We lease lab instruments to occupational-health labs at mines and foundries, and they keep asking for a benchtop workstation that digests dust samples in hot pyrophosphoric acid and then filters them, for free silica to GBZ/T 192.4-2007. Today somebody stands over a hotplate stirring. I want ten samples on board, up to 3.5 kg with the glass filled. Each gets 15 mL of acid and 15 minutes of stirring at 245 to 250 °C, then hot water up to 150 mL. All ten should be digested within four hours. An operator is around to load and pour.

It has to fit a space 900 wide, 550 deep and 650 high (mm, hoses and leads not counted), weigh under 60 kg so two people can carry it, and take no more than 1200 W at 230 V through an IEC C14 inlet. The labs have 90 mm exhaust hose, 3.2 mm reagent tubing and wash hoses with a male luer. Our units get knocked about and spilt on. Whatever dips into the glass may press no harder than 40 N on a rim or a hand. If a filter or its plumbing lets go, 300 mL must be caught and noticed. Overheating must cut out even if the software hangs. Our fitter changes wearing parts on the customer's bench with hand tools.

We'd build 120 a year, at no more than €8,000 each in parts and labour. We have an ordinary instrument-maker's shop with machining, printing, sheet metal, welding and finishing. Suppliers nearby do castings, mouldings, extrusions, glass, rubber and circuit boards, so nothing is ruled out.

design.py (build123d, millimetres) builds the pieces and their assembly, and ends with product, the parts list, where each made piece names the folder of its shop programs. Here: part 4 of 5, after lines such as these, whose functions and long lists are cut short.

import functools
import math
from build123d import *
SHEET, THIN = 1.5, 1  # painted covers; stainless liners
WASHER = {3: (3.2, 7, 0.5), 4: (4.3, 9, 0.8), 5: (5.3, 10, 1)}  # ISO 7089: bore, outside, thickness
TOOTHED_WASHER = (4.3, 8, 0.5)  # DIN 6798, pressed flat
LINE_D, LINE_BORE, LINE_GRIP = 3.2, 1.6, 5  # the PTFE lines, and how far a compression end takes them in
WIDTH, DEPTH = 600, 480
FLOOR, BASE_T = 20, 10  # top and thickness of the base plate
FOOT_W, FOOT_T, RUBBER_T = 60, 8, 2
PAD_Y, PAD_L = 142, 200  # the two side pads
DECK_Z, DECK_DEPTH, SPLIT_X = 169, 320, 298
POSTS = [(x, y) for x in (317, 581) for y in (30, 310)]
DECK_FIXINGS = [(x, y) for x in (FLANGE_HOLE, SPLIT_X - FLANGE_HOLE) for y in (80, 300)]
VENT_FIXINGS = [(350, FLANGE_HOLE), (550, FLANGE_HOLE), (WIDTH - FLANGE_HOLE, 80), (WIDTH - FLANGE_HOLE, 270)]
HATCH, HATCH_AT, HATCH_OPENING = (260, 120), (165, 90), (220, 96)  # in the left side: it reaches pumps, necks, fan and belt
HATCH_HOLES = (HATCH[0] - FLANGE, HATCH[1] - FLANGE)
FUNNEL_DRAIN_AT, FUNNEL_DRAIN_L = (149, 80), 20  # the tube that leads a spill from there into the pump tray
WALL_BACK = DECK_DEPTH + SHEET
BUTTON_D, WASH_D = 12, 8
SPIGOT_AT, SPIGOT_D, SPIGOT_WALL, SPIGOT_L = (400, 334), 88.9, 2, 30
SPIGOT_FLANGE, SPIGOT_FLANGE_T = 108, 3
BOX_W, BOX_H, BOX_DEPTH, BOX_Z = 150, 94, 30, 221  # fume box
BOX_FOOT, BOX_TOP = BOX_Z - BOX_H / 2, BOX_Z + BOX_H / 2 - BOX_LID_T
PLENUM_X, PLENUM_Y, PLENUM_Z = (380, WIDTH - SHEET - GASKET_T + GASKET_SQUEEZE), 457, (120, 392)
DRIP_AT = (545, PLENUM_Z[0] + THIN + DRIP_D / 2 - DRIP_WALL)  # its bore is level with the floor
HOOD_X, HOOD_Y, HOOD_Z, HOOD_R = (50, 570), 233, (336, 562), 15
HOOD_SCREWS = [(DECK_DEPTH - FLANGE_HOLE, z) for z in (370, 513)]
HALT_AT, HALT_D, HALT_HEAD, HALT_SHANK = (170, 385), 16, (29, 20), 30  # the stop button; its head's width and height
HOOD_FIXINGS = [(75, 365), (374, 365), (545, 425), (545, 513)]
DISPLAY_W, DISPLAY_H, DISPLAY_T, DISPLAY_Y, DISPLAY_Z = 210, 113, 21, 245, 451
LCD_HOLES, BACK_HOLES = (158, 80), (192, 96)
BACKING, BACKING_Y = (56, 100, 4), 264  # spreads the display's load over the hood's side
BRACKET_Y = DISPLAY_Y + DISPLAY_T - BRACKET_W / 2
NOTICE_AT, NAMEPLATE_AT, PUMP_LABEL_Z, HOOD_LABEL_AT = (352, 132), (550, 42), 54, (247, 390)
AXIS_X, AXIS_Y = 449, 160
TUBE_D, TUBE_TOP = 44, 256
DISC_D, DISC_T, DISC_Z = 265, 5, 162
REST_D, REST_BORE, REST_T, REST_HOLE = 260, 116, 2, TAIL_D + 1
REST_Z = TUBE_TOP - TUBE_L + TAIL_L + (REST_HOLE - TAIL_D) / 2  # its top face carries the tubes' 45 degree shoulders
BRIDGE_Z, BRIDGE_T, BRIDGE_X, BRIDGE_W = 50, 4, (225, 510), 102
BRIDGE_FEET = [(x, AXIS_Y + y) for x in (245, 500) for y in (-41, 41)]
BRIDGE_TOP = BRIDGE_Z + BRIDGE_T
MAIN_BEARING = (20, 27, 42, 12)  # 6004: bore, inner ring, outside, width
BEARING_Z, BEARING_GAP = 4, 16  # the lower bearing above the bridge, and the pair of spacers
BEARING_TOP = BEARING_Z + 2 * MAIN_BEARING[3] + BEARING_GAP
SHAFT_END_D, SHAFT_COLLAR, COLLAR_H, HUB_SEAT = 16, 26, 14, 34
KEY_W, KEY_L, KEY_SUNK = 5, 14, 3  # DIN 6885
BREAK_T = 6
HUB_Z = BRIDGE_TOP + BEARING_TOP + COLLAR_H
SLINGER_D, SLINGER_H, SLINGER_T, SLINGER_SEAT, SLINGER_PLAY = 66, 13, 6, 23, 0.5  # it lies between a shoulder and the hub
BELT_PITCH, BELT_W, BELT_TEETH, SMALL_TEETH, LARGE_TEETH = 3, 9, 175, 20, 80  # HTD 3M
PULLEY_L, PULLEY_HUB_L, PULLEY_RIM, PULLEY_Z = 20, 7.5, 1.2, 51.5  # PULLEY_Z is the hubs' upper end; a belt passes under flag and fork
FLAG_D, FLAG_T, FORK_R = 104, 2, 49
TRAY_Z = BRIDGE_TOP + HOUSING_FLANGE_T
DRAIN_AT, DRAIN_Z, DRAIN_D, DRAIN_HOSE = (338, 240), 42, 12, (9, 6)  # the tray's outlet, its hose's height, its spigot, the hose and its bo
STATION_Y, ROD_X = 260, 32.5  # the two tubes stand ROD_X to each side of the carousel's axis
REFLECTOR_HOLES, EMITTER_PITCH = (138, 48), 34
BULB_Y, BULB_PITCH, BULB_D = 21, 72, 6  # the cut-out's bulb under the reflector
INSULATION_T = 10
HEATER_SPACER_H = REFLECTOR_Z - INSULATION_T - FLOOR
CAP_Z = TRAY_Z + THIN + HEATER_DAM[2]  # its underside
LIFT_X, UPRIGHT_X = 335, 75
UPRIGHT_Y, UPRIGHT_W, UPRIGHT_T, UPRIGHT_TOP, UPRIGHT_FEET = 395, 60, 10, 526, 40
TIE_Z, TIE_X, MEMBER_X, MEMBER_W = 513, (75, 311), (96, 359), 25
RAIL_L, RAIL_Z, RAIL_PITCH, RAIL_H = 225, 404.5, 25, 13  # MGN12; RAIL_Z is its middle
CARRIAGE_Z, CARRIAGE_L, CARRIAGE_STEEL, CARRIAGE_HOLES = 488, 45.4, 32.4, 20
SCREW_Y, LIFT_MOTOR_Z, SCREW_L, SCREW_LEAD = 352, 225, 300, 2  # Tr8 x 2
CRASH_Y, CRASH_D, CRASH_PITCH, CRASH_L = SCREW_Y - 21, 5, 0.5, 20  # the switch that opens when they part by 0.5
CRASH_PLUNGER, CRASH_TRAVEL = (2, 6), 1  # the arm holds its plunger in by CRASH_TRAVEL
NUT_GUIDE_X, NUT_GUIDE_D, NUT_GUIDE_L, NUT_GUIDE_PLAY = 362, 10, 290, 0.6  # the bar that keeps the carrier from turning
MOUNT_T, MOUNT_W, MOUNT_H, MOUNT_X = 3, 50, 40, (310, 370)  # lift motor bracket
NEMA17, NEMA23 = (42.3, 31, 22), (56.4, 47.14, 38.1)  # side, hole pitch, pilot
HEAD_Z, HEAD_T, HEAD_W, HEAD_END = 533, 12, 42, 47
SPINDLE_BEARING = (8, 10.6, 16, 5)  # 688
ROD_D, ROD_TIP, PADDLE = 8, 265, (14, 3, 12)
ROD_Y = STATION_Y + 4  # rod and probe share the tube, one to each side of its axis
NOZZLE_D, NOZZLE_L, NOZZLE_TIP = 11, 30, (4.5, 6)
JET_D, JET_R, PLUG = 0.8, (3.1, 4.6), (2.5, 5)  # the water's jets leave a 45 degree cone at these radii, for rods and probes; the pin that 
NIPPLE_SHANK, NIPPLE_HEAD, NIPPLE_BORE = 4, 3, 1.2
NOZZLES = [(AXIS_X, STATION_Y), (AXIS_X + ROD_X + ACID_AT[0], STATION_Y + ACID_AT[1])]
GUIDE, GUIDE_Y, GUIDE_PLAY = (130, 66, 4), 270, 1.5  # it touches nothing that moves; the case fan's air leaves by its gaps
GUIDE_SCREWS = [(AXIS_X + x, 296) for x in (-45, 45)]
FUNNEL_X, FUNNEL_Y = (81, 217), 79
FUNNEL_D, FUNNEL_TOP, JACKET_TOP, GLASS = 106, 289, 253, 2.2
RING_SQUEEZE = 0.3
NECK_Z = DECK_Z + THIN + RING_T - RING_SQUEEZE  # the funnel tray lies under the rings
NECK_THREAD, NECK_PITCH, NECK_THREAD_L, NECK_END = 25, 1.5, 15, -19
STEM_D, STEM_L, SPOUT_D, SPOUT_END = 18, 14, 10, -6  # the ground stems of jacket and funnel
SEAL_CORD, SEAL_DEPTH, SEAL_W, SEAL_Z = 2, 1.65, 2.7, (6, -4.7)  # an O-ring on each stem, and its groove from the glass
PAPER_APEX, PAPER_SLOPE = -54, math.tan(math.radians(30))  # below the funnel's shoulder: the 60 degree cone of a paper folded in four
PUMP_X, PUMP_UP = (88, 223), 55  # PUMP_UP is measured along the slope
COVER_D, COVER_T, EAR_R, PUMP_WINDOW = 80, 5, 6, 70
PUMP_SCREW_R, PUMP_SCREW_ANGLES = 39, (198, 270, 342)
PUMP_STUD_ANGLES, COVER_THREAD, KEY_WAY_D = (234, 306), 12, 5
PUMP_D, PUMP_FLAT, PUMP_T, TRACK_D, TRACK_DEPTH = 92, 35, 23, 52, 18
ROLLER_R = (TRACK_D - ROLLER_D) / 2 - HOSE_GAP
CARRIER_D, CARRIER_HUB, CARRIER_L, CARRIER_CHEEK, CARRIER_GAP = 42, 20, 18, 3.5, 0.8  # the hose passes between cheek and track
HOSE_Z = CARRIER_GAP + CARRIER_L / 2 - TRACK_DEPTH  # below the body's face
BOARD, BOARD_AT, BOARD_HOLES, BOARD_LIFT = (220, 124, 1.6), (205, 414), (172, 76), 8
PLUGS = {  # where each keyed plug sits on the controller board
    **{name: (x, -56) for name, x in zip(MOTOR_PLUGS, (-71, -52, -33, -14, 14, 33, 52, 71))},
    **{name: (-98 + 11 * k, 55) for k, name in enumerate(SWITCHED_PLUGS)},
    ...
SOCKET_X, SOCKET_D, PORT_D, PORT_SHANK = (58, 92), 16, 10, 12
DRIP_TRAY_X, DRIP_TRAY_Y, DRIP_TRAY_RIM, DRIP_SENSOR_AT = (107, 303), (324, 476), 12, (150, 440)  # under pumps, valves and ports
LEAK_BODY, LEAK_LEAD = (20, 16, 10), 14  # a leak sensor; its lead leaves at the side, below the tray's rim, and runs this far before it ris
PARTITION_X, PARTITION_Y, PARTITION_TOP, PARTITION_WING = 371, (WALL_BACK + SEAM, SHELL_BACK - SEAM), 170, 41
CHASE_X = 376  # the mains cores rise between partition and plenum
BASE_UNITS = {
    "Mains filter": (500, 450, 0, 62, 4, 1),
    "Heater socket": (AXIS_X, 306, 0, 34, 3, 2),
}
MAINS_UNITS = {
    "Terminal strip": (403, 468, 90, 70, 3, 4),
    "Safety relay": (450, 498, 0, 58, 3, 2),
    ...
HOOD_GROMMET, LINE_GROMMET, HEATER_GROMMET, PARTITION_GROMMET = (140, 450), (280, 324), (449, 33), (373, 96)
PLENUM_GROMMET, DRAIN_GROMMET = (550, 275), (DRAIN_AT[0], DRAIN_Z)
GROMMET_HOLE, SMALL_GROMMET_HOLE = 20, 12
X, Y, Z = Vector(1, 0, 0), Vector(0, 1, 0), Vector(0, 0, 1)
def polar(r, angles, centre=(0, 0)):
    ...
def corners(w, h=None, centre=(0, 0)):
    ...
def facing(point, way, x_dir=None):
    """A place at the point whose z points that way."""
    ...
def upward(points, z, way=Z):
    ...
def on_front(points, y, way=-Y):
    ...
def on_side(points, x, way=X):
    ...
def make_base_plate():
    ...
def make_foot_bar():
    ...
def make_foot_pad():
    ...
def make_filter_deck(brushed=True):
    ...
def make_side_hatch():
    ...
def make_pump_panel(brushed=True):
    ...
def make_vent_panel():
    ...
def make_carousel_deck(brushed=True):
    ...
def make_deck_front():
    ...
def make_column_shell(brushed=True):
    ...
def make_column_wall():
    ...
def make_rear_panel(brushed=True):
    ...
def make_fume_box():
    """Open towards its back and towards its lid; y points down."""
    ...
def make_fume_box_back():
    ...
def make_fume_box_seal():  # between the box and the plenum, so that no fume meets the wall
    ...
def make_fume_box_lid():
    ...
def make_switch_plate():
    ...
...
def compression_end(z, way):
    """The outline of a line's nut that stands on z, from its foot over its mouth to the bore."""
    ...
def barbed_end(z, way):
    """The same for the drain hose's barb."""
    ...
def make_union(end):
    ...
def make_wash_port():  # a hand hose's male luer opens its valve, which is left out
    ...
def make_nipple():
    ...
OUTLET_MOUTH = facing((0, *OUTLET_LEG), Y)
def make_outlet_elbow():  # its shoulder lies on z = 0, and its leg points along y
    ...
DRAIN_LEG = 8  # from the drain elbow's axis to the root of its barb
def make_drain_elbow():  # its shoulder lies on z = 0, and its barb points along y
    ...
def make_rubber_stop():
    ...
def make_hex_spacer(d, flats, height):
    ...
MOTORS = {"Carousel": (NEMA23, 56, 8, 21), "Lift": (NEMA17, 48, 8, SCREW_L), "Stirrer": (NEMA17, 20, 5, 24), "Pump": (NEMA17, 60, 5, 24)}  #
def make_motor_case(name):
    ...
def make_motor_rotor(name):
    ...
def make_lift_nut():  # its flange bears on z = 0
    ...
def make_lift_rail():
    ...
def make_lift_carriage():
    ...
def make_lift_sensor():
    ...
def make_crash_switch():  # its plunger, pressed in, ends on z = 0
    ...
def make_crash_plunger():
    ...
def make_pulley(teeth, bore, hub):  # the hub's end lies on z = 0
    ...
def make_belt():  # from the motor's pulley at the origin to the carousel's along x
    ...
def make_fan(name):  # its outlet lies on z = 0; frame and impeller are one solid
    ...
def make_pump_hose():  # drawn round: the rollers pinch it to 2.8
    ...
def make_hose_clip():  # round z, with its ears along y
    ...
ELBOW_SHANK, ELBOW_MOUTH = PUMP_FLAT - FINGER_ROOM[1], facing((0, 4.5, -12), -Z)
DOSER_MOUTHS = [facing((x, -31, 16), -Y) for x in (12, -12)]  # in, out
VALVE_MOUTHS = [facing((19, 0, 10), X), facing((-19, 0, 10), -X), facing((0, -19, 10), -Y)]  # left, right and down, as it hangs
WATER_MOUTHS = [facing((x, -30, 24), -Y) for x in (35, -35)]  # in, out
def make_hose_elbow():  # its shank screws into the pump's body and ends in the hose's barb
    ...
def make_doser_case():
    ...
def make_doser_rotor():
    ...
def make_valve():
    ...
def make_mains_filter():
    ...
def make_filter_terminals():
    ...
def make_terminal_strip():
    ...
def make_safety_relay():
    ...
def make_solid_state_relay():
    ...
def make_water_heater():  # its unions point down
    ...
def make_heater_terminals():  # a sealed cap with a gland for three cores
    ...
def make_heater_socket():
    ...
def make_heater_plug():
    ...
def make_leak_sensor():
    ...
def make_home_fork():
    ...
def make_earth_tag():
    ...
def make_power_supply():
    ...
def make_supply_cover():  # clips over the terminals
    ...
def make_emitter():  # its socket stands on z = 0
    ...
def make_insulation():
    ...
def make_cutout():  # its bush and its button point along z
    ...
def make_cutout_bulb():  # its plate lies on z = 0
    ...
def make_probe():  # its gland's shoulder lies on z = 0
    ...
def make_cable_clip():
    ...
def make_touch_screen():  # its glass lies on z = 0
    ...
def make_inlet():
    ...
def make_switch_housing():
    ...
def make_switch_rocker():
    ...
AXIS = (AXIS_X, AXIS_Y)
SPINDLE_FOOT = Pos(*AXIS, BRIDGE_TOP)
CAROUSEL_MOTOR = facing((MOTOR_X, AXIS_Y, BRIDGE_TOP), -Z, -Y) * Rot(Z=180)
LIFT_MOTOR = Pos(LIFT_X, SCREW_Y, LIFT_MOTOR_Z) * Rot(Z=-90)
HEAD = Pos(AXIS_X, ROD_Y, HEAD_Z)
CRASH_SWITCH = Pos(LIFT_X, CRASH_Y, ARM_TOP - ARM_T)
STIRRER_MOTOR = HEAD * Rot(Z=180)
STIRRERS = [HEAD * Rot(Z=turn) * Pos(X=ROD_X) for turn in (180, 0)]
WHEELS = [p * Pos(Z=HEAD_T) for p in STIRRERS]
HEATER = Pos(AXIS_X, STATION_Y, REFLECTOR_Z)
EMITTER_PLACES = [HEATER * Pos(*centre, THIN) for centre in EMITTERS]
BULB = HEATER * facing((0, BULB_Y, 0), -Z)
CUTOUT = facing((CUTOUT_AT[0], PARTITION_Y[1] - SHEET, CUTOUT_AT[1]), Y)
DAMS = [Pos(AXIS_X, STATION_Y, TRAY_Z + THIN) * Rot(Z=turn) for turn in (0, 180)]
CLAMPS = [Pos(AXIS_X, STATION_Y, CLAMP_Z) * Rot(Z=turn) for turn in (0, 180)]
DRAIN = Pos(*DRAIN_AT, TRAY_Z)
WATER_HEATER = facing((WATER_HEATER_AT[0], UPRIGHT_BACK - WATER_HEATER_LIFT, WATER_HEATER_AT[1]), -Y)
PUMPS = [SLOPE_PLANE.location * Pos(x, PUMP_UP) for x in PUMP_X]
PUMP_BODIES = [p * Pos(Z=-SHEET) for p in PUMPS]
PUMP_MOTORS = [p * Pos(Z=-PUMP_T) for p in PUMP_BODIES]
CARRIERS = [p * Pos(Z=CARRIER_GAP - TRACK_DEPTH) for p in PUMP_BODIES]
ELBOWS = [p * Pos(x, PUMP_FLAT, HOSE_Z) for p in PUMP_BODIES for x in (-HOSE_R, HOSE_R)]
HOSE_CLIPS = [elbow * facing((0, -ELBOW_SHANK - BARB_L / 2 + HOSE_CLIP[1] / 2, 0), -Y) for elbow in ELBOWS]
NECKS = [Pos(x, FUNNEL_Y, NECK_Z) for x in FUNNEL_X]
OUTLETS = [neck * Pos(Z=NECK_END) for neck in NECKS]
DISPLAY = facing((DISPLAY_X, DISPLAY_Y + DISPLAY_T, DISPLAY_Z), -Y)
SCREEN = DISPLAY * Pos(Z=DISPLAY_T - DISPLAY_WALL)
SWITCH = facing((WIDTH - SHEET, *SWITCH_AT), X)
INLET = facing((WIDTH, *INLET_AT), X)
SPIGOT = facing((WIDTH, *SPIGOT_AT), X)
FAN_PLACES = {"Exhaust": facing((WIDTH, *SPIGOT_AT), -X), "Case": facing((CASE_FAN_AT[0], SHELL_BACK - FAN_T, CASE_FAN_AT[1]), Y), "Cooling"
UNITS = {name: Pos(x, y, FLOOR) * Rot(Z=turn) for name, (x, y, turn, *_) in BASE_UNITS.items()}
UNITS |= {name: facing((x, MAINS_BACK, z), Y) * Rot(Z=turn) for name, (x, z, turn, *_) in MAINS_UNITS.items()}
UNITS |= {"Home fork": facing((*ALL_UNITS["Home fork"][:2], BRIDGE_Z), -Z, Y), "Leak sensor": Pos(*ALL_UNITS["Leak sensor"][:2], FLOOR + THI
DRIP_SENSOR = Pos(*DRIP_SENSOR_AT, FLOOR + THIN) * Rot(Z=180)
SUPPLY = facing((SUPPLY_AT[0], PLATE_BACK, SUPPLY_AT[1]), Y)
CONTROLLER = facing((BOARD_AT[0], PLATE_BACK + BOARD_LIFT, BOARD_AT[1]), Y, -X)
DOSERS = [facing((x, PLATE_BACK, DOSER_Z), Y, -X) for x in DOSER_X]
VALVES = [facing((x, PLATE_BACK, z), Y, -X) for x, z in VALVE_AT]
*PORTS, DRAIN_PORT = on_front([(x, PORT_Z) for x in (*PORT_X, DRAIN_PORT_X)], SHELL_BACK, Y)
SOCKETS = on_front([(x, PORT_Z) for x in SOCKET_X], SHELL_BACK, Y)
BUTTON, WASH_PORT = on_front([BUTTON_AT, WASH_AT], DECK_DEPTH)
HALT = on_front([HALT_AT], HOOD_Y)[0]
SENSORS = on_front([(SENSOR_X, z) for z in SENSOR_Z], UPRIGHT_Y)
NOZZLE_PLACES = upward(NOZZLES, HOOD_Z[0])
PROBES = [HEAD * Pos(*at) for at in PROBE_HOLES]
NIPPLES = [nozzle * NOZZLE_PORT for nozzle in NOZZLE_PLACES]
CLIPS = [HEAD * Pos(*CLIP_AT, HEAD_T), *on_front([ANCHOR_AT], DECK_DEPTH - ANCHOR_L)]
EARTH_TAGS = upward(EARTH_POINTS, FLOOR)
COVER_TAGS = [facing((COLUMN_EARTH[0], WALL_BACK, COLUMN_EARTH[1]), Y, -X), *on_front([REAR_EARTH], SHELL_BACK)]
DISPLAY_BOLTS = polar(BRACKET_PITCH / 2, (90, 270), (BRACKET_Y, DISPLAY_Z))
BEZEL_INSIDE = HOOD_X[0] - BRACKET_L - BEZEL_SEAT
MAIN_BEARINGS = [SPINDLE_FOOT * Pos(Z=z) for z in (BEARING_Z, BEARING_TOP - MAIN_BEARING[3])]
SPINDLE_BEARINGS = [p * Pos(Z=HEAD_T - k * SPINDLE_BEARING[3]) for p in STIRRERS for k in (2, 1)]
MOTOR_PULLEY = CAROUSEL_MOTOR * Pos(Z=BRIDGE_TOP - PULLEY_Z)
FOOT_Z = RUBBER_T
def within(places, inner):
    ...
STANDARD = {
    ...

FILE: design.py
    "Carousel motor washer": ("ISO7089 M5", within([CAROUSEL_MOTOR], upward(corners(NEMA23[1]), BRIDGE_T))),
    "Carousel motor nut": ("ISO4032 M5", within([CAROUSEL_MOTOR], upward(corners(NEMA23[1]), BRIDGE_T + WASHER[5][2]))),
    "Pulley set screw": ("ISO4026 M4x4", [MOTOR_PULLEY * facing((0, 4 - FLAT_DEPTH + 4, PULLEY_HUB_L / 2), Y)]),
    "Flag screw": ("ISO7380 M5x12", upward([AXIS], FLAG_Z - FLAG_T - 2, -Z)),
    "Bridge screw": ("ISO4762 M5x40", upward(BRIDGE_FEET, BRIDGE_TOP)),
    "Hub screw": ("ISO7380 M5x12", upward([AXIS], HUB_Z + HUB_SEAT + 3)),
    "Disc screw": ("ISO10642 M4x20", within([Pos(*AXIS)], upward(HUB_SCREWS, DISC_Z + DISC_T))),
    "Hanger screw": ("ISO10642 M4x12", within([Pos(*AXIS)], upward(HANGERS, DISC_Z + DISC_T))),
    "Rest washer": ("DIN6798 M4", within([Pos(*AXIS)], upward(HANGERS, REST_Z - REST_T, -Z))),
    "Rest screw": ("ISO7380 M4x10", within([Pos(*AXIS)], upward(HANGERS, REST_Z - REST_T - TOOTHED_WASHER[2], -Z))),
    "Emitter screw": ("ISO7380 M4x8", within([HEATER], upward(EMITTER_SCREWS, 0, -Z))),
    "Cut-out screw": ("TAPPING 2.9x6.5", within([HEATER], upward(BULB_SCREWS, -1, -Z))),
    "Heater screw": ("ISO4762 M4x20", within([HEATER], upward(corners(*REFLECTOR_HOLES), THIN))),
    "Window stud": ("ISO13918 M4x8", within(DAMS, upward(CLAMP_HOLES, 0))),
    "Window nut": ("DIN6923 M4", within(DAMS, upward(CLAMP_HOLES, THIN))),
    "Bonding washer": ("DIN6798 M4", upward(VENT_FIXINGS, FLOOR + SHEET) + upward(POSTS, DECK_Z)),  # their teeth earth the two covers round the emitters
    "Vent panel screw": ("ISO4762 M4x10", upward(VENT_FIXINGS, FLOOR + SHEET + TOOTHED_WASHER[2])),
    "Deck screw": ("ISO7380 M4x8", upward(POSTS, DECK_Z + TOOTHED_WASHER[2])),
    "Hatch nut": ("CLINCH M4", on_side(corners(*HATCH_HOLES, HATCH_AT), SHEET)),
    "Hatch screw": ("ISO7380 M4x6", on_side(corners(*HATCH_HOLES, HATCH_AT), -SHEET, -X)),
    "Filter deck nut": ("CLINCH M4", upward(DECK_FIXINGS, FLOOR + SHEET)),
    "Filter deck screw": ("ISO4762 M4x16", upward(DECK_FIXINGS, FLOOR - BASE_T, -Z)),
    "Pump stud": ("STUD M3x30", within(PUMPS, upward(polar(PUMP_SCREW_R + 1, PUMP_STUD_ANGLES), 0, -Z))),
    "Pump washer": ("ISO7089 M3", within(PUMP_MOTORS, upward(polar(PUMP_SCREW_R + 1, PUMP_STUD_ANGLES), 0, -Z))),
    "Pump nut": ("ISO4032 M3", within(PUMP_MOTORS, upward(polar(PUMP_SCREW_R + 1, PUMP_STUD_ANGLES), -WASHER[3][2], -Z))),
    "Pump motor screw": ("ISO10642 M3x8", within(PUMP_BODIES, upward(corners(NEMA17[1]), -TRACK_DEPTH))),
    "Roller pin": ("ISO2338 4x18", within(CARRIERS, upward(polar(ROLLER_R, ROLLER_ANGLES), 0))),
    "Carrier set screw": ("ISO4026 M3x8", within(CARRIERS, [facing((0, 2.5 - FLAT_DEPTH + 8, CARRIER_L / 2), Y)])),
    "Hood nut": ("CLINCH M4", on_side(HOOD_SCREWS, HOOD_X[0] + 2 * SHEET + 0.2) + on_side(HOOD_SCREWS, HOOD_X[1] - 2 * SHEET - 0.2, -X)),
    "Hood screw": ("ISO7380 M4x8", on_side(HOOD_SCREWS, HOOD_X[0], -X) + on_side(HOOD_SCREWS, HOOD_X[1])),
    "Hood back screw": ("ISO7380 M4x8", on_front([*HOOD_FIXINGS, *((x, TIE_Z) for x in TIE_X)], DECK_DEPTH - SHEET)),
    "Guide nut": ("CLINCH M3", upward(GUIDE_SCREWS, HOOD_Z[0], -Z)),
    "Guide screw": ("ISO7380 M3x8", upward(GUIDE_SCREWS, HOOD_Z[0] + SHEET + GUIDE[2])),
    "Nozzle nut": ("ISO4035 M5", upward(NOZZLES, HOOD_Z[0] + SHEET)),
    "Nozzle plug": (f"ISO2338 {PLUG[0]}x{PLUG[1]}", upward(NOZZLES[:1], HOOD_Z[0] - NOZZLE_L - NOZZLE_TIP[1])),
    "Display screw": ("ISO4762 M4x40", on_side(DISPLAY_BOLTS, HOOD_X[0] + SHEET + BACKING[2])),
    "Display washer": ("ISO7089 M4", on_side(DISPLAY_BOLTS, BEZEL_INSIDE, -X)),
    "Display nut": ("ISO4032 M4", on_side(DISPLAY_BOLTS, BEZEL_INSIDE - WASHER[4][2], -X)),
    "Screen screw": ("TAPPING 2.9x9.5", within([SCREEN], upward(corners(*LCD_HOLES), -9.6, -Z))),
    "Display back screw": ("TAPPING 2.9x9.5", within([DISPLAY], upward(corners(*BACK_HOLES), -SHEET, -Z))),
}


def fitted(name):
    sold_as, places = STANDARD[name]
    return [place * make_standard(sold_as) for place in places]


def each(places, piece):
    return [place * piece for place in places]


# ---- Cables and liquid lines, all
BROWN, BLUE, EARTH, RED, BLACK, GREY, TUBING = "brown plastic", "blue plastic", "green and yellow plastic", "red plastic", "black plastic", "grey plastic", "white plastic"
SLEEVED = "white glass-fibre braid"
BEND_RATIO = 3.5  # a bend's radius, in diameters


def at(place, *point):
    return (place * Pos(*point)).position


def plug(name, shift=0):
    x, y = PLUGS[name]
    return at(CONTROLLER, x, y + shift, BOARD[2])


def motor_socket(place, name):
    (size, _, _), length, _, _ = MOTORS[name]
    return at(place, 0, -size / 2 - 4, 3 - length)


def leak_lead(sensor, z):
    """The last corners of a leak sensor's lead, down from the height z."""
    _, width, height = LEAK_BODY
    foot = at(sensor, 0, width / 2 + LEAK_LEAD, height / 2)
    return (foot.X, foot.Y, z), foot, at(sensor, 0, width / 2, height / 2)


def run(body, d, *points):
    """The stations of a cable that is laid through these corners on one body."""
    points = [Vector(p) for p in points]
    ways = [(b - a).normalized() for a, b in zip(points, points[1:])]
    stations = [(points[0], ways[0])]
    for corner, a, b in zip(points[1:], ways, ways[1:]):
        leg = BEND_RATIO * d * (a - b).length / (a + b).length
        stations += [(corner - a * leg, a), (corner + b * leg, b)] if leg > 1 else []
    stations.append((points[-1], ways[-1]))
    apart = [s for s, after in zip(stations, stations[1:]) if (after[0] - s[0]).dot(s[1]) > 1 or s is stations[0]]
    return [[body, [round(v, 1) for v in point], [round(v, 3) for v in way]] for point, way in [*apart, stations[-1]]]


def cable(d, finish, *points, on_head=(), body="head"):
    """It runs through the points on the frame, and from there in a free span to those on the head."""
    return {"d": d, "finish": finish, "through": run("frame", d, *points) + (run(body, d, *on_head) if on_head else [])}


def line(start, *corners, end):
    """A liquid line from one compression end to another, or to a point."""
    seated = lambda mouth: at(mouth, 0, 0, -LINE_GRIP) if isinstance(mouth, Location) else mouth
    return cable(LINE_D, TUBING, seated(start), *corners, seated(end))


def pole(k, row):
    """A screw of the terminal strip: poles 0 and 1 are live, 2 and 3 neutral, 4 and 5 earth; row 1 lies left of row -1."""
    return at(STRIP, 10 * k - 25, 5.5 * row, 12)


def link(start, y, end):
    """The way between two terminals of the mains plate, in the plane at y."""
    return start, (start.X, y, start.Z), (end.X, y, end.Z), end


def riser(start, y, z):
    """The way from a terminal of the mains plate, in the plane at y, down the chase to z."""
    return start, (start.X, y, start.Z), (CHASE_X, y, start.Z), (CHASE_X, y, z)


def to_supply(start, x, row):
    """The way from the strip to a terminal of the 24 V supply."""
    end = at(SUPPLY, 102, row, 18)
    return start, (start.X, 450, start.Z), (x, 450, start.Z), (x, end.Y, end.Z), end


FILTER, HEATER_SOCKET = (UNITS[name] for name in BASE_UNITS)
STRIP, RELAY, EMITTER_RELAY, LEFT_RELAY, RIGHT_RELAY, WATER_RELAY = (UNITS[name] for name in MAINS_UNITS)
EARTH_TAG, BONDING_TAG, STRIP_TAG, PANEL_TAG = EARTH_TAGS
COLUMN_TAG, REAR_TAG = COVER_TAGS
LEFT_EMITTER, RIGHT_EMITTER = EMITTER_PLACES
WATER_VALVE, WASH_VALVE, LEFT_DRAIN, RIGHT_DRAIN = VALVES
ACID_PUMP, WATER_PUMP, RINSE_PUMP = DOSERS
ACID_IN, ACID_OUT, WATER_IN, WATER_OUT, RINSE_IN, RINSE_OUT = within(DOSERS, DOSER_MOUTHS)
COLD_IN, HOT_OUT = within([WATER_HEATER], WATER_MOUTHS)
LEFT, RIGHT, DOWN = VALVE_MOUTHS
BOTTLES = within(PORTS, [facing((0, 0, -PORT_SHANK - COMPRESSION_L), -Z)])
SUCTION = within(ELBOWS, [ELBOW_MOUTH])
CRASH_WAY = [(295, 446, 358), (295, 446, 342), (26, 446, 342), (26, 362, 342), (26, 362, 400), (190, 362, 400)]
CRASH_LOOP = [(294, 362, 478), (312, 362, 478), (312, 331, 478), (335, 331, 478)]
CABLES = [
    # Mains, in single cores of 1.5 mm2; all pass sheet in grommets
    cable(3, BROWN, at(INLET, -7, 3, -32), (552, 428, 58), (552, 428, 34), (552, 358, 34), (552, 358, 68), at(SWITCH, -5.5, 8, -26)),  # live, inlet to switch
    cable(3, BLUE, at(INLET, 7, 3, -32), (534, 444, 58), (534, 370, 58), (534, 370, 92), (558, 370, 92), (558, 370, 68), at(SWITCH, 5.5, 8, -26)),  # neutral, inlet to switch
    cable(3, EARTH, at(INLET, 0, 7, -32), (544, 436, 62), (544, 412, 62), (544, 412, 36), (562, 432, 36), (562, 456, 36), at(EARTH_TAG, 0, -12, 5)),  # earth, inlet to its own screw in the base plate
    cable(3, EARTH, *riser(pole(5, 1), 426, 52), (454, 426, 52), (454, 456, 52), at(STRIP_TAG, 0, -12, 5)),  # earth to the strip
    cable(3, EARTH, at(BONDING_TAG, 0, -12, 5), (440, 456, 44), (440, 376, 44), (500, 376, 44), (500, 325, 44), at(COLUMN_TAG, 0, -16, 3.5)),  # earth to the column, 210 long
    cable(3, EARTH, at(PANEL_TAG, 0, -12, 5), (542, 456, 58), (505, 468, 58), (505, 474, 92), (545, 475, 92), at(REAR_TAG, 0, -16, 3.5)),  # earth to the rear panel, with slack to reach its nut
    cable(3, BROWN, at(SWITCH, -5.5, -8, -26), (556, 358, 52), (556, 334, 52), (556, 334, 94), (556, 396, 94), (556, 396, 42), (556, 438, 42), at(FILTER, 33, -12, 22)),  # live, switch to filter
    cable(3, BLUE, at(SWITCH, 5.5, -8, -26), (552, 370, 52), (552, 370, 76), (552, 462, 76), (552, 462, 42), at(FILTER, 33, 12, 22)),  # neutral, switch to filter
    cable(3, BROWN, *riser(pole(0, 1), 434, 64), (470, 434, 64), at(FILTER, -30, -12, 25)),  # live, strip to filter
    cable(3, BLUE, *riser(pole(3, 1), 430, 70), (470, 430, 70), (470, 462, 70), at(FILTER, -30, 12, 25)),  # neutral, strip to filter
    cable(3, BROWN, *to_supply(pole(0, -1), 358, 38)),  # live to the 24 V supply
    cable(3, BLUE, *to_supply(pole(2, -1), 352, 28.5)),  # neutral to the 24 V supply
    cable(3, EARTH, *to_supply(pole(4, -1), 346, 19)),  # earth to the 24 V supply
    cable(3, BROWN, *link(pole(1, -1), 410, at(RELAY, 14, -8, 44))),  # live to the safety relay
    cable(3, BLUE, *link(pole(3, -1), 414, at(RELAY, 14, 8, 44))),  # neutral to the safety relay
    cable(3, BROWN, *link(at(RELAY, 0, -10, 44), 422, at(EMITTER_RELAY, 14, -8, 44))),  # live on to the emitter relay
    cable(3, BLUE, *link(at(RELAY, 0, 6, 44), 422, at(EMITTER_RELAY, 14, 8, 44))),  # neutral, likewise
    cable(3, BROWN, *riser(at(EMITTER_RELAY, 0, -8, 44), 442, 94), (428, 442, 94), (428, 464, 94), at(CUTOUT, 24, 0, -12.5)),  # live to the cut-out
    cable(3, BROWN, *riser(at(LEFT_RELAY, -24, -12.7, 23), 438, 108), (428, 438, 108), (428, 464, 108), at(CUTOUT, 24, -14, -12.5)),  # and back to the left emitter's relay
    cable(3, BROWN, *link(at(LEFT_RELAY, -20, -12.7, 23), 390, at(RIGHT_RELAY, -20, 12.7, 23))),  # and the right one's
    cable(3, BROWN, *link(at(RELAY, 0, -6, 44), 426, at(WATER_RELAY, -22, 12.7, 23))),  # live to the water heater's relay
    cable(3, BROWN, *riser(at(LEFT_RELAY, -22, 12.7, 23), 410, 29.5), (445.5, 410, 29.5), at(HEATER_SOCKET, -3.5, 10, 9.5)),  # switched live for the left emitter
    cable(3, BROWN, *riser(at(RIGHT_RELAY, -22, -12.7, 23), 418, 29.5), (452.5, 418, 29.5), at(HEATER_SOCKET, 3.5, 10, 9.5)),  # for the right one
    cable(3, BLUE, *riser(at(EMITTER_RELAY, 0, 8, 44), 414, 27.5), (449, 414, 27.5), at(HEATER_SOCKET, 0, 10, 7.5)),  # the emitters' neutral
    # The emitters' leads, in glass-fibre sleeving, are long enough to lift the reflector out and reach their plug
    cable(3, SLEEVED, at(HEATER_SOCKET, -5, -22, 7), (444, 226, 27), (392, 226, 27), (392, 260, 27), (413.5, 260, 27), at(LEFT_EMITTER, -3, 0, -7)),  # left live
    cable(3, SLEEVED, at(HEATER_SOCKET, 5, -22, 7), (454, 226, 27), (506, 226, 27), (506, 260, 27), (484.5, 260, 27), at(RIGHT_EMITTER, 3, 0, -7)),  # right live
    cable(3, SLEEVED, at(HEATER_SOCKET, 0, -22, 3.5), (449, 222, 23.5), (398, 222, 23.5), (398, 246, 23.5), (419.5, 260, 23.5), at(LEFT_EMITTER, 3, 0, -7)),  # neutral
    cable(3, SLEEVED, at(LEFT_EMITTER, 0, -3, -7), (416.5, 257, 31), (481.5, 257, 31), at(RIGHT_EMITTER, 0, -3, -7)),  # and its link
    cable(1.5, "stainless steel", at(CUTOUT, -8, 14, -24), (384, 329.5, 80), (449, 329.5, 84), (449, 329.5, 37), (449, 306, 37), (396, 306, 34), (396, 268, 34), (425, 268, 34), (425, 281, 34), at(BULB, -24, 0, BULB_D + 0.8)),  # the cut-out's capillary, likewise
    cable(3, BROWN, *riser(at(WATER_RELAY, -22, -12.7, 23), 398, 92), (400, 398, 92), (400, 373, 92), (330, 373, 92), (296, 373, 112), at(WATER_HEATER, 76, -4, 24)),  # switched live to the water heater
    cable(3, BLUE, *riser(at(RELAY, 0, 10, 44), 406, 98), (404, 406, 98), (404, 369.5, 98), (330, 369.5, 98), (296, 369.5, 118), at(WATER_HEATER, 76, 2, 27.5)),  # the water heater's neutral
    cable(3, EARTH, *riser(pole(4, 1), 402, 98), (398, 402, 98), (398, 376.5, 98), (330, 376.5, 98), (296, 376.5, 118), at(WATER_HEATER, 76, 2, 20.5)),  # the water heater's earth
    # 24 V to the board, 1.5 mm2
    cable(3, RED, at(SUPPLY, 102, -38, 18), (331, 425, 313), (331, 448, 313), (331, 448, 394), (307, 448, 394), plug("Supply", 2)),  # plus
    cable(3, BLACK, at(SUPPLY, 102, -9.5, 18), (336, 425, 284.5), (336, 452, 284.5), (336, 452, 390), (307, 452, 390), plug("Supply", -2)),  # minus
    # Motors, 4 x 0.34 mm2
    cable(4, BLACK, plug("Carousel motor"), (256, 448, 358), (256, 448, 212), (256, 326, 212), (214, 326, 212), (214, 326, 108), (214, 160, 108), motor_socket(CAROUSEL_MOTOR, "Carousel")),  # carousel motor
    cable(4, BLACK, plug("Lift motor"), (276, 474, 358), (248, 474, 358), (248, 474, 212), (248, 352, 212), (248, 352, 180), motor_socket(LIFT_MOTOR, "Lift")),  # lift motor
    cable(4, BLACK, plug("Stirrer motor"), (134, 448, 358), (172, 448, 358), (172, 448, 498), (172, 388, 498), (172, 388, 450), (144, 388, 450), (144, 328, 450), (144, 290, 450), (172, 290, 450),
          on_head=[(336, 292.5, 551.5), (380, 292.5, 551.5), (405, 313, 551.5), (449, 313, 551.5), (449, 313, 516), motor_socket(STIRRER_MOTOR, "Stirrer")]),  # stirrer motor
    cable(4, BLACK, plug("Left pump"), (152, 448, 358), (152, 448, 240), (120, 448, 240), (120, 448, 212), (120, 364, 212), (120, 364, 54), (120, 130, 54), (88, 130, 46), (88, 84, 46), (88, 84, 62), motor_socket(PUMP_MOTORS[0], "Pump")),  # left pump
    cable(4, BLACK, plug("Right pump"), (220, 454, 358), (254, 454, 358), (254, 454, 44), (254, 330, 44), (222, 330, 44), (222, 84, 44), (223, 84, 62), motor_socket(PUMP_MOTORS[1], "Pump")),  # right pump
    cable(4, BLACK, plug("Acid pump"), (172, 474, 358), (136, 474, 358), (136, 474, 212), (136, 346, 212), (136, 346, 184), at(ACID_PUMP, 0, 13, -44)),  # acid pump
    cable(4, BLACK, plug("Water pump"), (192, 474, 358), (164, 474, 358), (164, 474, 212), (204, 474, 212), (204, 346, 212), (204, 346, 184), at(WATER_PUMP, 0, 13, -44)),  # water pump
    cable(4, BLACK, plug("Rinse pump"), (238, 450, 358), (272, 450, 358), (272, 450, 212), (272, 346, 212), (272, 346, 184), at(RINSE_PUMP, 0, 13, -44)),  # rinse pump

    # Valves, fans and relays, 2 x 0.25 mm2
    cable(3.6, GREY, plug("Water valve"), (216, 448, 468), (216, 448, 496), (128, 448, 496), (128, 476, 496), (128, 476, 124), (128, 448, 124), at(WATER_VALVE, 0, 15, 41)),  # water valve
    cable(3.6, GREY, plug("Wash valve"), (226, 448, 468), (226, 448, 440), (226, 476, 440), (226, 476, 142), (226, 448, 142), (180, 448, 142), at(WASH_VALVE, 0, 15, 41)),  # wash valve
    cable(3.6, GREY, plug("Drain valve left"), (236, 448, 468), (236, 448, 440), (204, 448, 440), (204, 448, 412), (232, 448, 412), (232, 476, 412), (232, 476, 124), (232, 448, 124), at(LEFT_DRAIN, 0, 15, 41)),  # drain valve left
    cable(3.6, GREY, plug("Drain valve right"), (248, 448, 468), (248, 448, 440), (284, 448, 440), (284, 476, 440), (284, 476, 142), (284, 448, 142), at(RIGHT_DRAIN, 0, 15, 41)),  # drain valve right
    cable(3, GREY, plug("Exhaust fan"), (304, 476, 468), (304, 476, 274), (550, 476, 274), (550, 360, 274), (550, 360, 200), (588, 360, 200), (588, 400, 200), at(FAN_PLACES["Exhaust"], 0, 39.5, 12)),  # exhaust fan, with slack to draw it out
    cable(3, GREY, plug("Case fan"), (292, 466, 468), (292, 466, 438), (402, 466, 438), (402, 466, 462), at(FAN_PLACES["Case"], -39.5, 0, 12.5)),  # case fan
    cable(3, GREY, plug("Cooling fan"), (204, 446, 468), (204, 446, 498), (204, 324, 498), (204, 324, 124), (204, 188, 124), (284, 188, 124), at(FAN_PLACES["Cooling"], 29.5, 0, 12)),  # cooling fan
    cable(3, GREY, plug("Safety relay"), (280, 446, 468), (280, 446, 506), (436, 446, 506), at(RELAY, -14, -8, 44)),  # the safety relay's coil
    cable(3, GREY, plug("Emitter relay"), (308, 446, 374), (340, 446, 374), (340, 446, 512), (508, 446, 512), (508, 420, 506), at(EMITTER_RELAY, -14, -8, 44)),  # the emitter relay's coil
    cable(3, GREY, plug("Left relay"), (270, 446, 468), (270, 446, 422), (427.3, 446, 422), at(LEFT_RELAY, 22, 12.7, 23)),  # the left emitter relay's input
    cable(3, GREY, plug("Right relay"), (307, 444, 448), (474.3, 444, 448), (474.3, 444, 422), at(RIGHT_RELAY, 22, 12.7, 23)),  # the right emitter relay's input
    cable(3, GREY, plug("Water relay"), (260, 446, 468), (260, 446, 416), (521.3, 446, 416), (521.3, 420, 422), at(WATER_RELAY, 22, 12.7, 23)),  # the water relay's input
    # Sensors, display and sockets, 2 to 6 x 0.14 mm2
    cable(3, GREY, plug("Upper sensor"), (188, 446, 468), (188, 446, 498), (188, 392, 498), (188, 392, 526), (298, 392, 526), (298, 392, 482), at(SENSORS[0], -4, 0, 4)),  # upper sensor
    cable(3, GREY, plug("Lower sensor"), (176, 448, 468), (290, 448, 468), (290, 448, 498), (290, 392, 498), (290, 392, 286), at(SENSORS[1], -4, 0, 4)),  # lower sensor
    *(cable(1.5, core, Vector(plug("Crash switch")) + (s, 0, s), *(Vector(p) + (s, s, s) for p in CRASH_WAY), body="nut",
            on_head=[*(Vector(p) + (s, s, s) for p in CRASH_LOOP), at(CRASH_SWITCH, s, s, -CRASH_TRAVEL - CRASH_L)]) for core, s in ((BLACK, -0.8), (GREY, 0.8))),  # the crash switch's two leads, in a hanging loop
    cable(3, GREY, plug("Home sensor"), (160, 472, 468), (132, 472, 468), (132, 472, 62), (132, 342, 62), (228, 342, 62), (228, 296, 62), (272, 296, 45), (272, 202, 45), (360, 202, 45), (360, 160, 45), at(UNITS["Home fork"], 0, -4, 5)),  # home sensor, over the belt
    cable(3, GREY, plug("Leak sensor"), (148, 452, 468), (148, 452, 54), (110, 452, 54), (110, 222, 54), (155, 222, 54), *leak_lead(UNITS["Leak sensor"], 54)),  # the pump tray's leak sensor
    cable(3, GREY, plug("Drip sensor"), (102, 448, 370), (102, 448, 58), *leak_lead(DRIP_SENSOR, 58)),  # the drip tray's leak sensor: unplugged, its lead lies in the tray and passes under the arch
    cable(3, GREY, plug("Wash button"), (132, 446, 468), (4, 446, 468), (4, 446, 214), (4, 354, 214), (44, 354, 214), at(BUTTON, 0, 0, -20)),  # wash button
    cable(2.5, GREY, plug("Stop button"), (115, 440, 358), (32, 440, 358), (32, 380, 358), (32, 380, 444.4), (140, 380, 444.4), (140, 304, 444.4), (140, 304, 385), (170, 304, 385), at(HALT, 0, 0, -HALT_SHANK)),  # stop button, with slack to set the hood aside
    cable(2.5, GREY, plug("Left probe"), (108, 444, 468), (108, 444, 498), (108, 396, 498), (108, 396, 448), (140, 396, 448), (140, 328, 448), (140, 286.9, 448.6), (172, 286.9, 448.6),
          on_head=[(336, 289.4, 550.1), (396, 289.4, 550.1), (396, 289.4, 526), (396, 251, 526), at(PROBES[0], -4, 0, -7)]),  # left probe
    cable(2.5, GREY, plug("Right probe"), (120, 444, 468), (120, 444, 498), (120, 402, 498), (140, 402, 498), (140, 402, 452), (140, 328, 452), (140, 286.9, 451.4), (172, 286.9, 451.4),
          on_head=[(336, 289.4, 552.9), (380, 289.4, 552.9), (397, 302, 552.9), (504, 302, 552.9), (504, 302, 526), (504, 251, 526), at(PROBES[1], 4, 0, -7)]),  # right probe
    cable(4, GREY, plug("Display"), (102, 448, 436), (36, 448, 436), (36, 392, 436), (36, 392, 408), (136, 392, 408), (136, 392, 450), (136, 328, 450), (136, 296, 450), (136, 296, 360), (96, 296, 360), (96, 258, 360), (96, 258, 451), (30, 258, 451), (20, 260, 451),
          at(SCREEN, 64, 0, -12.5)),  # display, with slack to set the hood aside
    cable(4, GREY, plug("Floats"), (102, 448, 414), (58, 448, 414), (58, 412, 414), (58, 412, 42), at(SOCKETS[0], 0, 0, -12)),  # the bottles' floats
    cable(4, GREY, plug("Data link"), (102, 448, 392), (64, 448, 392), (64, 410, 392), (64, 410, 42), (92, 410, 42), at(SOCKETS[1], 0, 0, -12)),  # data link
    # Liquid lines, PTFE 3.2 x 1.6
    line(BOTTLES[0], (130, 423, 42), (155, 423, 42), (155, 423, 116), (125, 423, 116), end=ACID_IN),  # acid from its bottle
    line(ACID_OUT, (149, 423, 127), (149, 448, 127), (149, 448, 212), (149, 402, 212), (172, 402, 212), (172, 402, 324), (172, 342, 324), (282, 342, 324), (282, 305, 324), (496, 305, 327), end=at(NIPPLES[1], 0, 0, NIPPLE_HEAD)),  # acid to its nozzle
    line(BOTTLES[1], (156, 430, 42), (156, 430, 127), (156, 457, 127), (193, 457, 127), (193, 423, 127), end=WATER_IN),  # water from its bottle
    line(WATER_OUT, (217, 423, 60), (230, 373, 60), end=COLD_IN),  # water to the heater
    line(HOT_OUT, (160, 373, 58), (128, 417, 58), end=WATER_VALVE * DOWN),  # hot water to its valve
    line(WATER_VALVE * LEFT, (94, 417, 92), (94, 476, 92), (278, 476, 92), (278, 476, 212), (278, 346, 212), (278, 346, 324), (278, 328, 324), (278, 300, 324), (449, 300, 327), end=at(NIPPLES[0], 0, 0, NIPPLE_HEAD)),  # hot water to its nozzle
    line(WATER_VALVE * RIGHT, (161, 417, 92), (161, 445, 90), (147, 445, 111), (147, 417, 110), end=WASH_VALVE * LEFT),  # hot water for washing
    line(BOTTLES[2], (182, 445, 42), (208, 445, 42), (208, 445, 127), (261, 448, 127), (261, 423, 127), end=RINSE_IN),  # dilute acid from its bottle
    line(RINSE_OUT, (285, 423, 127), (250, 417, 127), (228, 417, 110), end=WASH_VALVE * RIGHT),  # dilute acid for washing
    line(WASH_VALVE * DOWN, (180, 417, 66), (180, 392, 66), (47, 392, 66), (47, 392, 192), end=WASH_PORT * facing((0, 0, -WASH_SHANK - COMPRESSION_L), -Z)),  # to the wash port
    line(OUTLETS[0] * OUTLET_MOUTH, (81, 114, 147.7), (57, 114, 147.7), (57, 90, 147.7), at(SUCTION[0], 0, 0, 12), end=SUCTION[0]),  # left funnel to its pump
    line(SUCTION[1], at(SUCTION[1], 0, 0, 12), (114, 96, 147), (114, 96, 50), (114, 376, 50), (232, 376, 50), (232, 417, 50), end=LEFT_DRAIN * DOWN),  # left pump to its valve
    line(LEFT_DRAIN * LEFT, (199, 417, 92), (199, 417, 36), (208, 445, 42), end=BOTTLES[3]),  # left filtrate to the waste bottle
    line(LEFT_DRAIN * RIGHT, (266, 417, 92), (266, 417, 42), (234, 417, 42), end=BOTTLES[4]),  # water for flushing the left funnel backwards
    line(OUTLETS[1] * OUTLET_MOUTH, (217, 114, 147.7), (193, 114, 147.7), (193, 90, 147.7), at(SUCTION[2], 0, 0, 12), end=SUCTION[2]),  # right funnel to its pump
    line(SUCTION[3], at(SUCTION[3], 0, 0, 12), (250, 96, 147), (250, 96, 54), (210, 96, 54), (210, 332, 54), (250, 332, 54), (250, 388, 66), (284, 388, 66), (284, 417, 66), end=RIGHT_DRAIN * DOWN),  # right pump to its valve
    line(RIGHT_DRAIN * LEFT, (251, 417, 110), (251, 442, 110), (260, 444, 42), end=BOTTLES[5]),  # right filtrate to the waste bottle
    line(RIGHT_DRAIN * RIGHT, (318, 417, 110), (318, 417, 56), (286, 417, 56), (286, 444, 42), end=BOTTLES[6]),  # water for flushing the right funnel backwards
    # The spill tray's drain, in FKM hose of 6 bore
    cable(DRAIN_HOSE[0], "black rubber", at(DRAIN, 0, DRAIN_LEG, DRAIN_Z - TRAY_Z), (338, 338, 42), (296, 378, 42), (296, 415, 42), (312, 442, 42), at(DRAIN_PORT, 0, 0, -PORT_SHANK)),  # to the waste bottle
]


if __name__ == "__main__":
    HERE = Location()
    bore, inner, outside, width = MAIN_BEARING
    small_bore, small_inner, small_outside, small_width = SPINDLE_BEARING
    assembly = Compound(children=[
        HERE * make_base_plate(),  # Base plate-1
        *each([Pos(0, y, FOOT_Z) for y in (FOOT_W / 2, DEPTH - FOOT_W / 2)], make_foot_bar()),  # Foot bar
        *each([Pos(x, PAD_Y, FOOT_Z) for x in (FOOT_W / 2, WIDTH - FOOT_W / 2)], make_foot_pad()),  # Foot pad
        HERE * make_filter_deck(),  # Filter deck-1
        HERE * make_pump_panel(),  # Pump panel-1
        facing((0, *HATCH_AT), -X) * make_side_hatch(),  # Side hatch-1
        HERE * make_vent_panel(),  # Vent panel-1
        HERE * make_carousel_deck(),  # Carousel deck-1
        HERE * make_deck_front(),  # Deck front-1
        HERE * make_column_shell(),  # Column shell-1
        HERE * make_column_wall(),  # Column wall-1
        HERE * make_rear_panel(),  # Rear panel-1
        facing((AXIS_X, DECK_DEPTH - BOX_DEPTH, BOX_Z), Y) * make_fume_box(),  # Fume box-1
        Pos(AXIS_X, DECK_DEPTH, BOX_TOP) * make_fume_box_lid(),  # Fume box lid-1
        HERE * make_fume_box_back(),  # Fume box back-1
        HERE * make_fume_box_seal(),  # Fume box seal-1
        HERE * make_plenum(),  # Plenum-1
        HERE * make_plenum_face(),  # Plenum face-1
        *each(on_front([DRIP_AT], WALL_BACK + THIN), make_plenum_drain()),  # Plenum drain
        facing((PLENUM_X[1], *SPIGOT_AT), X) * make_plenum_gasket(),  # Plenum gasket-1
        SWITCH * Pos(Z=-SHEET) * make_switch_plate(),  # Switch plate-1
        SPIGOT * make_spigot_flange(),  # Spigot flange-1
        SPIGOT * Pos(Z=SPIGOT_FLANGE_T) * make_spigot_tube(),  # Spigot tube-1
        HERE * make_hood_shell(),  # Hood shell-1
        HERE * make_hood_face(),  # Hood face-1
        HERE * make_hood_back(),  # Hood back-1
        DISPLAY * make_display_bezel(),  # Display bezel-1
        DISPLAY * Pos(Z=-SHEET) * make_display_back(),  # Display back-1
        facing((HOOD_X[0], BRACKET_Y, DISPLAY_Z), -X) * make_display_bracket(),  # Display bracket-1
        facing((HOOD_X[0] + SHEET, BACKING_Y, DISPLAY_Z), X) * make_display_backing(),  # Display backing-1
        SCREEN * make_touch_screen(),  # Touch screen-1
        *each(on_front([NOTICE_AT], 0), make_notice_plate()),  # Notice plate
        *each(on_front([NAMEPLATE_AT], 0), make_nameplate()),  # Nameplate
        *each(on_front([(x, PUMP_LABEL_Z) for x in PUMP_X], 0), make_pump_label()),  # Pump label
        *each(on_side([HOOD_LABEL_AT], HOOD_X[1]), make_hood_label()),  # Hood label
        HERE * make_left_upright(),  # Left upright-1
        HERE * make_lift_upright(),  # Lift upright-1
        HERE * make_cross_member(),  # Cross member-1
        *each(on_front([(x, TIE_Z) for x in TIE_X], UPRIGHT_Y), make_frame_tie()),  # Frame tie
        HERE * make_electrics_plate(),  # Electrics plate-1
        HERE * make_fluids_plate(),  # Fluids plate-1
        HERE * make_partition(),  # Partition-1
        HERE * make_port_bracket(),  # Port bracket-1
        Pos(sum(DRIP_TRAY_X) / 2, sum(DRIP_TRAY_Y) / 2, FLOOR) * make_drip_tray(),  # Drip tray-1
        HERE * make_pump_tray(),  # Pump tray-1
        HERE * make_line_tray(),  # Line tray-1
        HERE * make_funnel_tray(),  # Funnel tray-1
        Pos(*FUNNEL_DRAIN_AT, DECK_Z + THIN - FUNNEL_DRAIN_L) * make_funnel_drain(),  # Funnel drain-1
        HERE * make_mains_plate(),  # Mains plate-1
        HERE * make_bridge(),  # Bridge-1
        *each(upward(BRIDGE_FEET, FLOOR), make_bridge_spacer()),  # Bridge spacer
        SPINDLE_FOOT * make_bearing_housing(),  # Bearing housing-1
        *each(MAIN_BEARINGS, make_ring(inner + 0.1, outside, width)),  # Main bearing outer
        *each(MAIN_BEARINGS, make_ring(bore, inner, width)),  # Main bearing inner
        MAIN_BEARINGS[0] * Pos(Z=width) * make_bearing_spacer(),  # Bearing spacer-1
        MAIN_BEARINGS[0] * Pos(Z=width) * make_shaft_spacer(),  # Shaft spacer-1
        SPINDLE_FOOT * Pos(Z=BEARING_TOP) * make_internal_circlip_ring(),  # Housing circlip-1
        SPINDLE_FOOT * Pos(Z=BEARING_Z - EXTERNAL_CIRCLIP_T) * make_external_circlip_ring(),  # Shaft circlip-1
        SPINDLE_FOOT * make_carousel_shaft(),  # Carousel shaft-1
        *each([SPINDLE_FOOT * Pos(SHAFT_END_D / 2 - KEY_SUNK, 0, z) for z in KEY_Z], make_key()),  # Key
        facing((*AXIS, PULLEY_Z), -Z) * make_pulley(LARGE_TEETH, SHAFT_END_D, 30),  # Carousel pulley-1
        Pos(*AXIS, FLAG_Z) * make_home_flag(),  # Home flag-1
        CAROUSEL_MOTOR * make_motor_case("Carousel"),  # Carousel motor-1
        CAROUSEL_MOTOR * make_motor_rotor("Carousel"),  # Carousel rotor-1
        MOTOR_PULLEY * make_pulley(SMALL_TEETH, 8, 16),  # Motor pulley-1
        Pos(MOTOR_X, AXIS_Y, PULLEY_Z - (PULLEY_L + PULLEY_HUB_L) / 2) * make_belt(),  # Belt-1
        Pos(*AXIS, HUB_Z - SLINGER_PLAY) * make_slinger(),  # Slinger-1
        Pos(*AXIS, HUB_Z) * make_carousel_hub(),  # Carousel hub-1
        *each([Pos(*AXIS, z) for z in (HUB_Z + HUB_SEAT + 1, FLAG_Z - FLAG_T - 2)], make_ring(5.5, 20, 2)),  # Hub washer
        Pos(*AXIS, DISC_Z - BREAK_T) * make_heat_break(),  # Heat break-1
        Pos(*AXIS, DISC_Z) * make_carousel_disc(),  # Carousel disc-1
        *each(within([Pos(*AXIS)], upward(HANGERS, REST_Z)), make_rest_hanger()),  # Rest hanger
        Pos(*AXIS, REST_Z) * make_tube_rest(),  # Tube rest-1
        *each(within([Pos(*AXIS)], upward(TUBE_PLACES, TUBE_TOP)), make_sample_tube()),  # Sample tube
        *each(upward(POSTS, FLOOR), make_hex_spacer(5, 8, TRAY_Z - FLOOR)),  # Tray spacer
        HERE * make_spill_tray(),  # Spill tray-1
        *each(DAMS, make_heater_dam()),  # Heater dam
        Pos(AXIS_X, STATION_Y, CAP_Z) * make_heater_window(),  # Heater window-1
        *each(CLAMPS, make_window_clamp()),  # Window clamp
        Pos(*AXIS, TRAY_Z + THIN) * make_spindle_dam(),  # Spindle dam-1
        DRAIN * make_drain_elbow(),  # Drain elbow-1
        *each(upward(POSTS, TRAY_Z + THIN), make_post_boss()),  # Post boss
        *each(upward(POSTS, POST_Z), make_deck_post()),  # Deck post
        *each(upward(corners(*REFLECTOR_HOLES, (AXIS_X, STATION_Y)), FLOOR), make_hex_spacer(4, 8, HEATER_SPACER_H)),  # Heater spacer
        HEATER * Pos(Z=-INSULATION_T) * make_insulation(),  # Insulation-1
        HEATER * make_reflector(),  # Reflector-1
        *each(EMITTER_PLACES, make_emitter()),  # Infrared heater
        CUTOUT * make_cutout(),  # Thermal cut-out-1
        BULB * make_cutout_bulb(),  # Cut-out bulb-1
        facing((LIFT_X, UPRIGHT_Y, RAIL_Z), -Y) * make_lift_rail(),  # Lift rail-1
        facing((LIFT_X, UPRIGHT_Y, CARRIAGE_Z), -Y) * make_lift_carriage(),  # Lift carriage-1
        *each(on_front(STOPS, UPRIGHT_Y), make_rubber_stop()),  # Rubber stop
        *each(SENSORS, make_lift_sensor()),  # Lift sensor
        HERE * make_motor_mount(),  # Motor mount-1
        LIFT_MOTOR * make_motor_case("Lift"),  # Lift motor-1
        LIFT_MOTOR * make_motor_rotor("Lift"),  # Lead screw-1
        Pos(LIFT_X, SCREW_Y, NUT_Z) * make_lift_nut(),  # Lift nut-1
        HERE * make_nut_carrier(),  # Nut carrier-1
        CRASH_SWITCH * make_crash_switch(),  # Crash switch-1
        CRASH_SWITCH * make_crash_plunger(),  # Crash plunger-1
        facing((LIFT_X, CRASH_Y, NUT_Z), -Z) * make_nut(CRASH_D, 7, 2.5),  # Crash switch nut-1
        Pos(NUT_GUIDE_X, SCREW_Y, LIFT_MOTOR_Z + MOUNT_T) * make_nut_guide(),  # Nut guide-1
        HERE * make_lift_arm(),  # Lift arm-1
        HEAD * make_head_plate(),  # Head plate-1
        STIRRER_MOTOR * make_motor_case("Stirrer"),  # Stirrer motor-1
        STIRRER_MOTOR * make_motor_rotor("Stirrer"),  # Stirrer rotor-1
        HEAD * Pos(Z=HEAD_T) * make_stirrer_pinion(),  # Stirrer pinion-1
        *each(SPINDLE_BEARINGS, make_ring(small_inner + 0.1, small_outside, small_width)),  # Spindle bearing outer
        *each(SPINDLE_BEARINGS, make_ring(small_bore, small_inner, small_width)),  # Spindle bearing inner
        *each(STIRRERS, make_stirrer_spindle()),  # Stirrer spindle
        *each(WHEELS, make_stirrer_wheel()),  # Stirrer wheel
        *each([p * Pos(Z=ROD_TIP - HEAD_Z) for p in STIRRERS], make_stirring_rod()),  # Stirring rod
        *each(PROBES, make_probe()),  # Temperature probe
        *each(CLIPS, make_cable_clip()),  # Cable clip
        Pos(AXIS_X, ROD_Y, HOOD_Z[0] + SHEET) * make_guide_plate(),  # Guide plate-1
        NOZZLE_PLACES[0] * make_rinse_nozzle(),  # Rinse nozzle-1
        NOZZLE_PLACES[1] * make_dosing_nozzle(),  # Dosing nozzle-1
        *each(NIPPLES, make_nipple()),  # Nozzle nipple
        *each(PUMP_BODIES, make_pump_body()),  # Pump body
        *each(PUMP_MOTORS, make_motor_case("Pump")),  # Pump motor
        *each(PUMP_MOTORS, make_motor_rotor("Pump")),  # Pump rotor
        *each(CARRIERS, make_roller_carrier()),  # Roller carrier
        *each(within(CARRIERS, upward(polar(ROLLER_R, ROLLER_ANGLES), CARRIER_CHEEK + 0.2)), make_roller()),  # Roller
        *each([p * Pos(Z=HOSE_Z) for p in PUMP_BODIES], make_pump_hose()),  # Pump hose
        *each(ELBOWS, make_hose_elbow()),  # Hose elbow
        *each(HOSE_CLIPS, make_hose_clip()),  # Hose clip
        *each(PUMPS, make_pump_cover()),  # Pump cover
        *each(PUMPS, make_pump_boss()),  # Pump boss
        *each(within(PUMPS, upward(polar(PUMP_SCREW_R, PUMP_SCREW_ANGLES), COVER_T)), make_turned((0, 3), (4, 3, 0.5), (4, 0), (1.5, 0), (1.5, -16, 0.3), (0, -16))),  # Cover screw
        *each([p * Pos(Z=RING_SQUEEZE) for p in NECKS], make_neck_ring()),  # Neck ring
        *each(NECKS, make_funnel_neck()),  # Funnel neck
        *each([p * facing((0, 0, DECK_Z - SHEET - NECK_Z), -Z) for p in NECKS], make_nut(NECK_THREAD, 32, 6)),  # Neck nut
        *each([p * Pos(Z=SEAL_Z[0] + SEAL_W / 2) for p in NECKS], make_o_ring(STEM_D)),  # Stem seal
        *each([p * Pos(Z=SEAL_Z[1] + SEAL_W / 2) for p in NECKS], make_o_ring(SPOUT_D)),  # Spout seal
        *each(OUTLETS, make_outlet_elbow()),  # Outlet elbow
        *each(NECKS, make_funnel_jacket()),  # Funnel jacket
        *each(upward([(x, FUNNEL_Y) for x in FUNNEL_X], JACKET_TOP), make_funnel()),  # Funnel
        *each(upward([(x, FUNNEL_Y) for x in FUNNEL_X], JACKET_TOP + PAPER_APEX), make_paper_support()),  # Paper support
        *each(DOSERS, make_doser_case()),  # Reagent pump
        *each(DOSERS, make_doser_rotor()),  # Reagent rotor
        *each(VALVES, make_valve()),  # Valve
        *each(PORTS, make_union(compression_end)),  # Bottle port
        DRAIN_PORT * make_union(barbed_end),  # Drain port-1
        WASH_PORT * make_wash_port(),  # Wash port-1
        BUTTON * make_panel_fitting(BUTTON_D, 14, 1.5, 20),  # Wash button-1
        BUTTON * facing((0, 0, -SHEET), -Z) * make_nut(BUTTON_D, 14, 2.5),  # Button nut-1
        HALT * make_panel_fitting(HALT_D, *HALT_HEAD, HALT_SHANK),  # Stop button-1
        HALT * facing((0, 0, -SHEET), -Z) * make_nut(HALT_D, 19, 3),  # Stop nut-1
        *each(SOCKETS, make_panel_fitting(SOCKET_D, 19, 6, 12)),  # Signal socket
        *each(within(SOCKETS, [facing((0, 0, -SHEET), -Z)]), make_nut(SOCKET_D, 19, 3)),  # Socket nut
        WATER_HEATER * make_water_heater(),  # Water heater-1
        WATER_HEATER * make_heater_terminals(),  # Heater terminals-1
        UNITS["Mains filter"] * make_mains_filter(),  # Mains filter-1
        *each([UNITS["Mains filter"] * Rot(Z=turn) for turn in (0, 180)], make_filter_terminals()),  # Filter terminals
        HEATER_SOCKET * make_heater_socket(),  # Heater socket-1
        HEATER_SOCKET * make_heater_plug(),  # Heater plug-1
        STRIP * make_terminal_strip(),  # Terminal strip-1
        *each([RELAY, EMITTER_RELAY], make_safety_relay()),  # Safety relay

        *each([LEFT_RELAY, RIGHT_RELAY, WATER_RELAY], make_solid_state_relay()),  # Solid state relay
        *each([UNITS["Leak sensor"], DRIP_SENSOR], make_leak_sensor()),  # Leak sensor
        UNITS["Home fork"] * make_home_fork(),  # Home sensor-1
        *each(EARTH_TAGS + COVER_TAGS, make_earth_tag()),  # Earth tag
        SUPPLY * make_power_supply(),  # Power supply-1
        SUPPLY * make_supply_cover(),  # Supply cover-1
        CONTROLLER * make_controller_board(),  # Controller board-1
        INLET * make_inlet(),  # Mains inlet-1
        SWITCH * make_switch_housing(),  # Mains switch-1
        SWITCH * make_switch_rocker(),  # Switch rocker-1
        FAN_PLACES["Exhaust"] * make_fan("Exhaust"),  # Exhaust fan-1
        FAN_PLACES["Case"] * make_fan("Case"),  # Case fan-1
        FAN_PLACES["Cooling"] * make_fan("Cooling"),  # Cooling fan-1
        *each(on_front([HOOD_GROMMET], DECK_DEPTH - SHEET), make_grommet(GROMMET_HOLE, 15, 2 * SHEET)),  # Hood grommet
        *each(on_front([HEATER_GROMMET], DECK_DEPTH) + on_side([PARTITION_GROMMET], PARTITION_X, -X) + on_front([DRAIN_GROMMET], DECK_DEPTH), make_grommet(GROMMET_HOLE, 15, SHEET)),  # Grommet
        *each(on_front([LINE_GROMMET], DECK_DEPTH), make_grommet(SMALL_GROMMET_HOLE, 8, SHEET)),  # Line grommet
        *each(on_front([PLENUM_GROMMET], PLENUM_Y - THIN), make_grommet(SMALL_GROMMET_HOLE, 8, THIN)),  # Plenum grommet
        facing((HOOD_X[0] + SHEET + BACKING[2], BRACKET_Y, DISPLAY_Z), X) * make_cable_bush(),  # Cable bush-1
        *fitted("Foot screw"),  # Foot screw
        *fitted("Rubber foot"),  # Rubber foot
        *fitted("Upright screw"),  # Upright screw
        *fitted("Rail screw"),  # Rail screw
        *fitted("Stop screw"),  # Stop screw
        *fitted("Sensor screw"),  # Sensor screw
        *fitted("Lift motor screw"),  # Lift motor screw
        *fitted("Mount screw"),  # Mount screw
        *fitted("Carriage screw"),  # Carriage screw
        *fitted("Lift nut screw"),  # Lift nut screw
        *fitted("Nut guide screw"),  # Nut guide screw
        *fitted("Arm magnet"),  # Arm magnet
        *fitted("Catch screw"),  # Catch screw
        *fitted("Head dowel"),  # Head dowel
        *fitted("Head screw"),  # Head screw
        *fitted("Stirrer motor screw"),  # Stirrer motor screw
        *fitted("Wheel set screw"),  # Wheel set screw
        *fitted("Spindle clip"),  # Spindle clip
